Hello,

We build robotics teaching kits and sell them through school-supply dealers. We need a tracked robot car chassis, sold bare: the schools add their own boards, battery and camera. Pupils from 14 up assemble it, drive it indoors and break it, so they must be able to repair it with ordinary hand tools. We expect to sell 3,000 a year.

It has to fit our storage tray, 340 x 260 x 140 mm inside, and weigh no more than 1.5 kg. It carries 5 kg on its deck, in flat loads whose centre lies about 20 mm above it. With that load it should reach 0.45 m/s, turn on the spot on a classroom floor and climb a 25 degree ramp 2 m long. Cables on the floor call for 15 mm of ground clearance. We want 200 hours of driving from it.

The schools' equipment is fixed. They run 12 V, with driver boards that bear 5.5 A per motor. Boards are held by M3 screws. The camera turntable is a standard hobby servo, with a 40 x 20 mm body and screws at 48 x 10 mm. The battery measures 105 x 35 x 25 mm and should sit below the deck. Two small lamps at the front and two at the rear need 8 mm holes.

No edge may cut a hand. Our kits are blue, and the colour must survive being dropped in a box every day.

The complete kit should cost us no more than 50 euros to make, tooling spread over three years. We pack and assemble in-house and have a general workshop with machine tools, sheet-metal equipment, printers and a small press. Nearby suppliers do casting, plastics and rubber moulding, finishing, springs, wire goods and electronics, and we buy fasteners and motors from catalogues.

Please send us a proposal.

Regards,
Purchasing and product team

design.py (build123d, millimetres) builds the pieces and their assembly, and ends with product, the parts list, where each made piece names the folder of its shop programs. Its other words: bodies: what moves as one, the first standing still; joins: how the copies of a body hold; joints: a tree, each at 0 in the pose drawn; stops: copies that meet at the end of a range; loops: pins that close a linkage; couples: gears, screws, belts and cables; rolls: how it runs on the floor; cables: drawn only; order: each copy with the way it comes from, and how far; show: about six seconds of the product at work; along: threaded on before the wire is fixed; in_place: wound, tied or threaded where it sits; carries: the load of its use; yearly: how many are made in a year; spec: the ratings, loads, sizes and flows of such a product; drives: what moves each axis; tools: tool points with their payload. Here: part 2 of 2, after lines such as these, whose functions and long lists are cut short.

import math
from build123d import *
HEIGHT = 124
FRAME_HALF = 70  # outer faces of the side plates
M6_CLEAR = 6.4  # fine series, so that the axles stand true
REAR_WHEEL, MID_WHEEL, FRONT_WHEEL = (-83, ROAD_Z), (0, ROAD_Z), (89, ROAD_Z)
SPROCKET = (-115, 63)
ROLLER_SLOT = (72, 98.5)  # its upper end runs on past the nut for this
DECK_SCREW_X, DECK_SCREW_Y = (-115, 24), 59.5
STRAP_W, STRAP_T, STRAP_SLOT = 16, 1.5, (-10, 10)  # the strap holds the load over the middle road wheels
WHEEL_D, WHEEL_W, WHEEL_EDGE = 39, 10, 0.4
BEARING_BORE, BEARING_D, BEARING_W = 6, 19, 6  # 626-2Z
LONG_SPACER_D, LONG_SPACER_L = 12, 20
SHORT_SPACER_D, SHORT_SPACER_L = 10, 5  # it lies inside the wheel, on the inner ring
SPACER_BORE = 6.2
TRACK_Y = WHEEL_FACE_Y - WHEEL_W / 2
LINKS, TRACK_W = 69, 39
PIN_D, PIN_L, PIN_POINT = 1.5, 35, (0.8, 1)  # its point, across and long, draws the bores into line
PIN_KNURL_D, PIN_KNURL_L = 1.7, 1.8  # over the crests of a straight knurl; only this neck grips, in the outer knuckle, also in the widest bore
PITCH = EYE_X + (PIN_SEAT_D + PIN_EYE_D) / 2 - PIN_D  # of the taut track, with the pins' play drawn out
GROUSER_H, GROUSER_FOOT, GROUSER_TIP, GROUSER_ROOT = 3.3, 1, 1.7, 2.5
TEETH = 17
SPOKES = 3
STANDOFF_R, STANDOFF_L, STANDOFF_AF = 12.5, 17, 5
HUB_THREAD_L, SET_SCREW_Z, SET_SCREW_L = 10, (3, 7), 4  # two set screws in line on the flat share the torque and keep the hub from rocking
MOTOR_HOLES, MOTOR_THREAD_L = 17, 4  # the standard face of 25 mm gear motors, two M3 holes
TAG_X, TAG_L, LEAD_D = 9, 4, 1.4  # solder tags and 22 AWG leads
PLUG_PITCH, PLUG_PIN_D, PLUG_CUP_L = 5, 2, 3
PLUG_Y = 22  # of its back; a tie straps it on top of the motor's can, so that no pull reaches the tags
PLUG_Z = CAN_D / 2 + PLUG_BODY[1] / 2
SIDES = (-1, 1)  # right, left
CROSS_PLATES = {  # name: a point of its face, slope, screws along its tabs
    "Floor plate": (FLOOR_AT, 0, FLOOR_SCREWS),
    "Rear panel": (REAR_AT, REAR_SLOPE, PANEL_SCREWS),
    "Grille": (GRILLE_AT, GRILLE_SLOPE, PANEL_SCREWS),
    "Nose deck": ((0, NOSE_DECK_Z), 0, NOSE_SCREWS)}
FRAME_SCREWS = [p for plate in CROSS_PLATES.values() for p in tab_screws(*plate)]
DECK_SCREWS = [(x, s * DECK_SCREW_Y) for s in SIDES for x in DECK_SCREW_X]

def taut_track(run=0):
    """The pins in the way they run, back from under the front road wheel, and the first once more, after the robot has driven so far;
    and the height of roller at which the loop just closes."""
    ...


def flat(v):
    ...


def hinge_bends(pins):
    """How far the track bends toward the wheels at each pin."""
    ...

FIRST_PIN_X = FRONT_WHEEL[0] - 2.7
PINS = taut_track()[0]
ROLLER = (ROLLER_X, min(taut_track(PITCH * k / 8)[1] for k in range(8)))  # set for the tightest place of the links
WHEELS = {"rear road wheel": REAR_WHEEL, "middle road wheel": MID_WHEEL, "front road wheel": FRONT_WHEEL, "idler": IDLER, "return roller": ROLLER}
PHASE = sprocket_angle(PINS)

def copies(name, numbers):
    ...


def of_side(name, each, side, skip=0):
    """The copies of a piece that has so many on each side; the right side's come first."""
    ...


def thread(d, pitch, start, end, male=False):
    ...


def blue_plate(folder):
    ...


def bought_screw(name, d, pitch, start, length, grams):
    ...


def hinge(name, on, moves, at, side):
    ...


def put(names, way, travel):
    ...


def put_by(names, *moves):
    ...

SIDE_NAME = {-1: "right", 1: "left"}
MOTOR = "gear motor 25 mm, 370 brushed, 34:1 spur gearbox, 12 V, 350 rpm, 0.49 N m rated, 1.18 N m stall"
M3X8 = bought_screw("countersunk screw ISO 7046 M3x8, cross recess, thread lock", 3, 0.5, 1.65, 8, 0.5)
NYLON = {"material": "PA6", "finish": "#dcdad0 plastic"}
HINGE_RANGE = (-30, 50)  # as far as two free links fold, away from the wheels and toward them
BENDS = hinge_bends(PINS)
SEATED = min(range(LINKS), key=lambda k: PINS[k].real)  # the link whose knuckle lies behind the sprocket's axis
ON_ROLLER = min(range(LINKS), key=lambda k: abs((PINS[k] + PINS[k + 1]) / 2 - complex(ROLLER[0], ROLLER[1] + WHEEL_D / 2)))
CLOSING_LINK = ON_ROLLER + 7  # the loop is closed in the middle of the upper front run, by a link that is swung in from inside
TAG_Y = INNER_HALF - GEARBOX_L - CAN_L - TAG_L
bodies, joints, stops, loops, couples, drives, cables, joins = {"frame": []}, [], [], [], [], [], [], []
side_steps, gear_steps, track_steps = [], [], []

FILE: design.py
for s in SIDES:
    side, out, back = SIDE_NAME[s], (0, s, 0), (0, -s, 0)

    # The sprocket is the driven axis; its 17 teeth draw the track on by 160 mm a turn, 0.53 m/s at the rated 200 rpm.
    one = lambda name: of_side(name, 1, s)
    sprocket = f"{side} sprocket"
    inner_screws, outer_screws = of_side("Sprocket screw", SPOKES, s), of_side("Sprocket screw", SPOKES, s, skip=2 * SPOKES)
    set_screws = of_side("Set screw", len(SET_SCREW_Z), s)
    bodies[sprocket] = [*one("Motor shaft"), *one("Hub"), *set_screws, *one("Inner sprocket disc"), *one("Outer sprocket disc"),
                        *of_side("Standoff", SPOKES, s), *inner_screws, *outer_screws, *one("Hub screw")]
    joints.append(hinge(sprocket, "frame", sprocket, SPROCKET, s))
    drives.append({"joint": sprocket, "by": one("Gear motor") + one("Motor shaft"), "rated": 0.49, "peak": 1.18, "speed": 1200})  # speed at rated torque
    plate, clinch_nuts = f"{side.capitalize()} side plate-1", of_side("Clinch nut", len(DECK_SCREW_X), s)
    joins += [[nut, plate, "press"] for nut in clinch_nuts]
    joins += [[*one("Cable tie"), *one(piece), "tie"] for piece in ("Gear motor", "Motor plug")]
    side_steps.append({"group": f"{side} motor", "steps": [
        {"put": one("Gear motor") + one("Motor shaft")},
        put(one("Motor plug"), (0, 0, 1), 10),
        {"put": one("Cable tie"), "in_place": "tied"}]})
    side_steps.append({"group": f"{side} side", "steps": [
        {"put": [plate]},
        put(clinch_nuts, (0, 0, -1), 10),
        put([f"@{side} motor"], back, 20),
        put(of_side("Motor screw", 2, s), out, 15),
        put(one("Hub"), out, 20),
        put(set_screws, (-math.cos(math.radians(PHASE)), 0, -math.sin(math.radians(PHASE))), 10)]})
    gear_steps += [
        {"group": sprocket, "steps": [
            {"put": one("Inner sprocket disc")},
            put(of_side("Standoff", SPOKES, s), out, 10),
            put(inner_screws, back, 15),
            put(one("Outer sprocket disc"), out, 10),
            put(outer_screws, out, 15)]},
        put([f"@{sprocket}"], out, 30),
        put(one("Hub screw"), out, 20)]

    # Each free wheel turns on its bearing; the bolt clamps inner ring, spacers and side plate. The lock nut is set by angle, since its ring's own
    # torque scatters: run down until it seats, then turned on by one flat. That gives 950 N, and 700 N (15 MPa in the short spacer) once the nylon
    # has settled. The spacer then stays flat on the plate up to 1.3 N m and tips at 4; the idler asks 0.8 at rated torque and 2 with the track jammed.
    for k, (name, at) in enumerate(WHEELS.items()):
        name, this = f"{side} {name}", lambda piece: [of_side(piece, len(WHEELS), s)[k]]
        bodies[name] = this("Wheel") + this("Bearing outer ring")
        joins.append([*this("Bearing outer ring"), *this("Wheel"), "press"])
        carrier = f"{side} tensioner" if at == ROLLER else "frame"
        if at == ROLLER:
            # Its axle is pushed up the slot until the slack is just gone: preload would bear on the gearbox's bush.
            bodies[carrier] = [*this("Axle bolt"), *this("Bearing inner ring"), *this("Short spacer"), *this("Long spacer"), *this("Axle nut")]
            lowest = round(ROLLER_SLOT[0] - (M6_CLEAR - BEARING_BORE) / 2 - at[1], 1)
            joints.append({"name": carrier, "type": "slide", "on": "frame", "moves": carrier, "at": [at[0], s * FRAME_HALF, at[1]], "axis": [0, 0, 1],
                           "range": [lowest, 0], "holds_by": [*this("Axle nut"), plate]})
            stops += [{"joint": carrier, "at": lowest, "between": [*this("Axle bolt"), plate]},
                      {"joint": carrier, "at": 0, "between": [*this("Wheel"), of_side("Track link", LINKS, s)[ON_ROLLER]]}]
        joints.append(hinge(name, carrier, name, at, s))
        gear_steps += [
            {"group": name, "steps": [
                {"put": this("Wheel")},
                put(this("Bearing outer ring") + this("Bearing inner ring"), out, 15),
                put(this("Axle bolt"), out, 45),
                put(this("Short spacer"), back, 40),
                put(this("Long spacer"), back, 35)]},
            put([f"@{name}"], out, 40)]
    gear_steps.append(put(of_side("Axle nut", len(WHEELS), s), back, 15))

    # The track is an endless chain of hinged links, and the sprocket's teeth push their knuckles. The slide "track" is its run under the
    # road wheels, which guide it by the horns: its first link goes from the front wheel to the rear one in one turn of the sprocket.
    # The track itself runs on without end; the slide's range is that one turn
    links, pins = of_side("Track link", LINKS, s), of_side("Track pin", LINKS, s)
    shoes, track = [f"{side} link {k + 1}" for k in range(LINKS)], f"{side} track"
    joints.append({"name": track, "type": "slide", "on": "frame", "moves": shoes[0], "at": [FIRST_PIN_X, s * TRACK_Y, GROUSER_H], "axis": [-1, 0, 0],
                   "range": [0, round(TEETH * PITCH, 2)]})
    couples.append({"follows": track, "drive": sprocket, "ratio": TEETH * PITCH / 360, "between": [links[SEATED], *one("Outer sprocket disc")]})
    for k in range(LINKS):
        bodies[shoes[k]] = [links[k], pins[k]]
        joins.append([pins[k], links[k], "press"])
        eye = hinge(f"{side} hinge {k + 1}", shoes[k - 1], shoes[k], (PINS[k].real, PINS[k].imag), s)
        if k:
            joints.append({**eye, "range": [round(end - BENDS[k], 1) for end in HINGE_RANGE], "limp": True})
        else:
            loops.append({"between": [shoes[-1], shoes[0]], "at": eye["at"], "axis": eye["axis"]})

    first, *others, last = [k % LINKS for k in range(CLOSING_LINK + 1, CLOSING_LINK + 1 + LINKS)]
    outside = lambda k: flat((PINS[k + 1] - PINS[k]) * 1j / PITCH)
    track_steps.append(put([links[first]], outside(first), 12))
    for k in others:
        track_steps += [put([links[k]], outside(k), 12), put([pins[k]], out, 45)]
    eye, along = PINS[last], (PINS[last + 1] - PINS[last]) / PITCH
    track_steps += [
        {**put_by([links[last]], flat(along * (3.5 - 2.5j)), flat(along * -12j), (0, s * 45, 0)),
         "turn": {"at": [eye.real, s * TRACK_Y, eye.imag], "axis": [0, 1, 0], "angle": 45}},
        put([pins[last], pins[first]], out, 45)]

    # A red and a black lead loop from each motor's tags to the cups of its plug: red to the XT30's plus, on its square side, black to its cut side.
    # Both motors are wired alike and face opposite ways, so their bridges give them opposite polarity to drive ahead.
    for colour, fore in (("red", -s), ("black", s)):
        tag = Vector(SPROCKET[0] + fore * TAG_X, s * TAG_Y, SPROCKET[1])
        cup = Vector(SPROCKET[0] + fore * PLUG_PITCH / 2, s * (PLUG_Y - PLUG_CUP_L), SPROCKET[1] + PLUG_Z)
        over = Vector(cup.X, tag.Y, cup.Z)
        bight = (tag + over) / 2 + Vector(back) * (over - tag).length / 2
        way = [(tag, back), (bight, (over - tag).normalized()), (over, out), (cup, out)]
        cables.append({"d": LEAD_D, "finish": f"{colour} plastic",
                       "through": [["frame", [round(v, 2) for v in at], [round(v, 2) for v in ahead]] for at, ahead in way]})


def at_tab(piece, plate, side, skip=0):
    """The two screws or clinch nuts at one end of a cross plate."""
    k = 2 * list(CROSS_PLATES).index(plate)
    return of_side(piece, len(FRAME_SCREWS), side, skip)[k:k + 2]


# Each cross plate gets its clinch nuts on the bench, and is screwed to the right side plate as soon as it is set there.
frame_steps = []
for plate in CROSS_PLATES:
    nuts = {s: at_tab("Clinch nut", plate, s, skip=len(DECK_SCREWS)) for s in SIDES}
    joins += [[nut, f"{plate}-1", "press"] for s in SIDES for nut in nuts[s]]
    frame_steps += [{"group": plate.lower(), "steps": [{"put": [f"{plate}-1"]}, *[put(nuts[s], (0, -s, 0), 10) for s in SIDES]]},
                    put([f"@{plate.lower()}"], (0, 1, 0), 20), put(at_tab("Frame screw", plate, -1), (0, -1, 0), 15)]


def running(teeth):
    """The joints after both sprockets have turned on by so many teeth."""
    bends = hinge_bends(taut_track(teeth * PITCH)[0])
    pose = {"sprocket": teeth * 360 / TEETH} | {name: math.degrees(teeth * PITCH / (WHEEL_D / 2)) for name in WHEELS}
    pose |= {f"hinge {k + 1}": bends[k] - BENDS[k] for k in range(1, LINKS)}
    return {"roll": round(teeth * PITCH, 3), **{f"{side} {name}": round(value, 5) for side in SIDE_NAME.values() for name, value in pose.items()}}


def drive_ahead_and_back(strides=42):
    """One turn of the sprockets each way."""
    return [{"move": running(k * TEETH / strides), "steady": True, "seconds": 0.08} for k in (*range(1, strides), *range(strides, -1, -1))]


product = {
    "name": "Tracked robot car chassis",
    "yearly": 3000,
    "pieces": {
        "Right side plate": blue_plate("right_side_plate"),
        "Left side plate": blue_plate("left_side_plate"),
        "Top deck": blue_plate("top_deck"),
        "Nose deck": blue_plate("nose_deck"),
        "Grille": blue_plate("grille"),
        "Floor plate": blue_plate("floor_plate"),
        "Rear panel": blue_plate("rear_panel"),
        "Inner sprocket disc": blue_plate("inner_disc"),
        "Outer sprocket disc": blue_plate("outer_disc"),
        "Hub": {"folder": "hub", "material": "aluminium 6061-T6", "finish": "aluminium"},
        "Wheel": {"folder": "wheel", "material": "acetal (POM)", "finish": "#18181a plastic"},
        "Track link": {"folder": "track_link", "material": "acetal (POM)", "finish": "#232427 plastic"},
        "Track pin": {"bought": f"knurled hinge pin {PIN_D} x {PIN_L}, straight knurl {PIN_KNURL_D} over its crests, pointed, countersunk head, stainless steel",
                      "material": "stainless steel 304", "finish": "steel", "grams": 0.48},
        "Gear motor": {"bought": MOTOR, "material": "steel", "finish": "zinc steel", "grams": 93,
                       "threads": [thread(3, 0.5, (0, s * MOTOR_HOLES / 2, 0), (0, s * MOTOR_HOLES / 2, -MOTOR_THREAD_L)) for s in SIDES]},
        "Motor shaft": {"bought": MOTOR, "material": "steel", "finish": "steel", "grams": 1.7},
        "Bearing outer ring": {"bought": "BEARING 626", "finish": "steel", "grams": 6},
        "Bearing inner ring": {"bought": "BEARING 626", "grams": 2.4},
        "Long spacer": {"bought": f"round spacer M6 x {LONG_SPACER_L}, bore {SPACER_BORE}, outside {LONG_SPACER_D}, nylon", **NYLON, "grams": 1.9},
        "Short spacer": {"bought": f"round spacer M6 x {SHORT_SPACER_L}, bore {SPACER_BORE}, outside {SHORT_SPACER_D}, nylon", **NYLON, "grams": 0.3},
        "Standoff": {"bought": "hexagon standoff M3 x 17, female-female, 5 across flats, brass", "material": "brass", "finish": "brass", "grams": 2.3,
                     "threads": [thread(3, 0.5, (0, 0, z), (0, 0, STANDOFF_L / 2)) for z in (0, STANDOFF_L)]},
        "Axle bolt": bought_screw("truss head screw M6x40, cross recess", 6, 1, 0, 40, 9.3),
        "Axle nut": {"bought": "ISO7040 M6", "material": "steel", "finish": "zinc steel"},
        "Hub screw": bought_screw("pan head screw ISO 7045 M5x10, cross recess, thread lock", 5, 0.8, 0, 10, 2.8),
        "Set screw": {"bought": f"ISO4026 M3x{SET_SCREW_L}"},  # set with thread lock
        "Frame screw": M3X8,
        "Deck screw": M3X8,
        "Sprocket screw": M3X8,
        "Motor screw": bought_screw("countersunk screw ISO 7046 M3x5, cross recess, thread lock", 3, 0.5, 1.65, 5, 0.35),
        "Clinch nut": {"bought": "CLINCH M3"},
        "Motor plug": {"bought": "XT30 plug, 2 pins, keyed, 15 A, black", "material": "PA6", "finish": "black plastic", "grams": 0.9},
        "Cable tie": {"bought": "black nylon tie, 2.5 wide, 160 long, 80 N", "material": "PA6", "finish": "black plastic", "grams": 0.35},
        "Load strap": {"bought": f"hook-and-loop strap, {STRAP_W} wide, 500 long, black nylon", "material": "PA6", "finish": "black plastic", "grams": 6}},
    "bodies": bodies,
    "joins": [*joins, ["Load strap-1", "Top deck-1", "tie"]],
    "joints": joints,
    "stops": stops,
    "loops": loops,
    "couples": couples,
    "drives": drives,
    "rolls": {"along": [1, 0, 0], "wheels": []},
    # Supply: one 12 V rail from the buyer's battery, 4.8 A with both drives at rated torque and 11 A stalled, through a 5 A slow fuse and one
    # H-bridge a motor that bears 5.5 A. A motor draws 0.2 A free, 0.6 A on the level with the payload, 1.5 A at the 0.29 N m that it can give
    # for good, and 2.4 A at its rated 0.49 N m, for a minute at a time. Each bridge's lead has a resettable
    # cut-out in it, 1.85 A held and 3.7 A tripped, and comes down through the deck's window to its motor's plug.
    "cables": cables,
    # The strap holds the payload over the middle road wheels: 20 mm above the deck, it then tips at 32 degrees backward and 36 forward.
    # Centred on the deck, 7 mm further back, it tips backward at 30 degrees. The drives are ramped to 0.5 m/s2, up and down.
    "tools": [{"on": "Top deck-1", "at": [MID_WHEEL[0], 0, HEIGHT], "payload_kg": 5}],
    "carries": [{"on": ["Top deck-1"], "newtons": 50}],
    "order": [
        *side_steps,
        {"put": ["@right side"]},
        *frame_steps,
        put(["@left side"], (0, 1, 0), 70),
        put(of_side("Frame screw", len(FRAME_SCREWS), 1), (0, 1, 0), 15),
        *gear_steps,
        *track_steps,
        put(["Top deck-1"], (0, 0, 1), 20),
        put(copies("Deck screw", range(1, 5)), (0, 0, 1), 15),
        {"put": ["Load strap-1"], "in_place": "tied"}],
    "show": drive_ahead_and_back(),
    "spec": {"size": [300, 230, HEIGHT + STRAP_T], "grams": 1370, "volts": 12,
             "loads": [{"joint": drive["joint"], "newton_metres": drive["peak"]} for drive in drives]}}
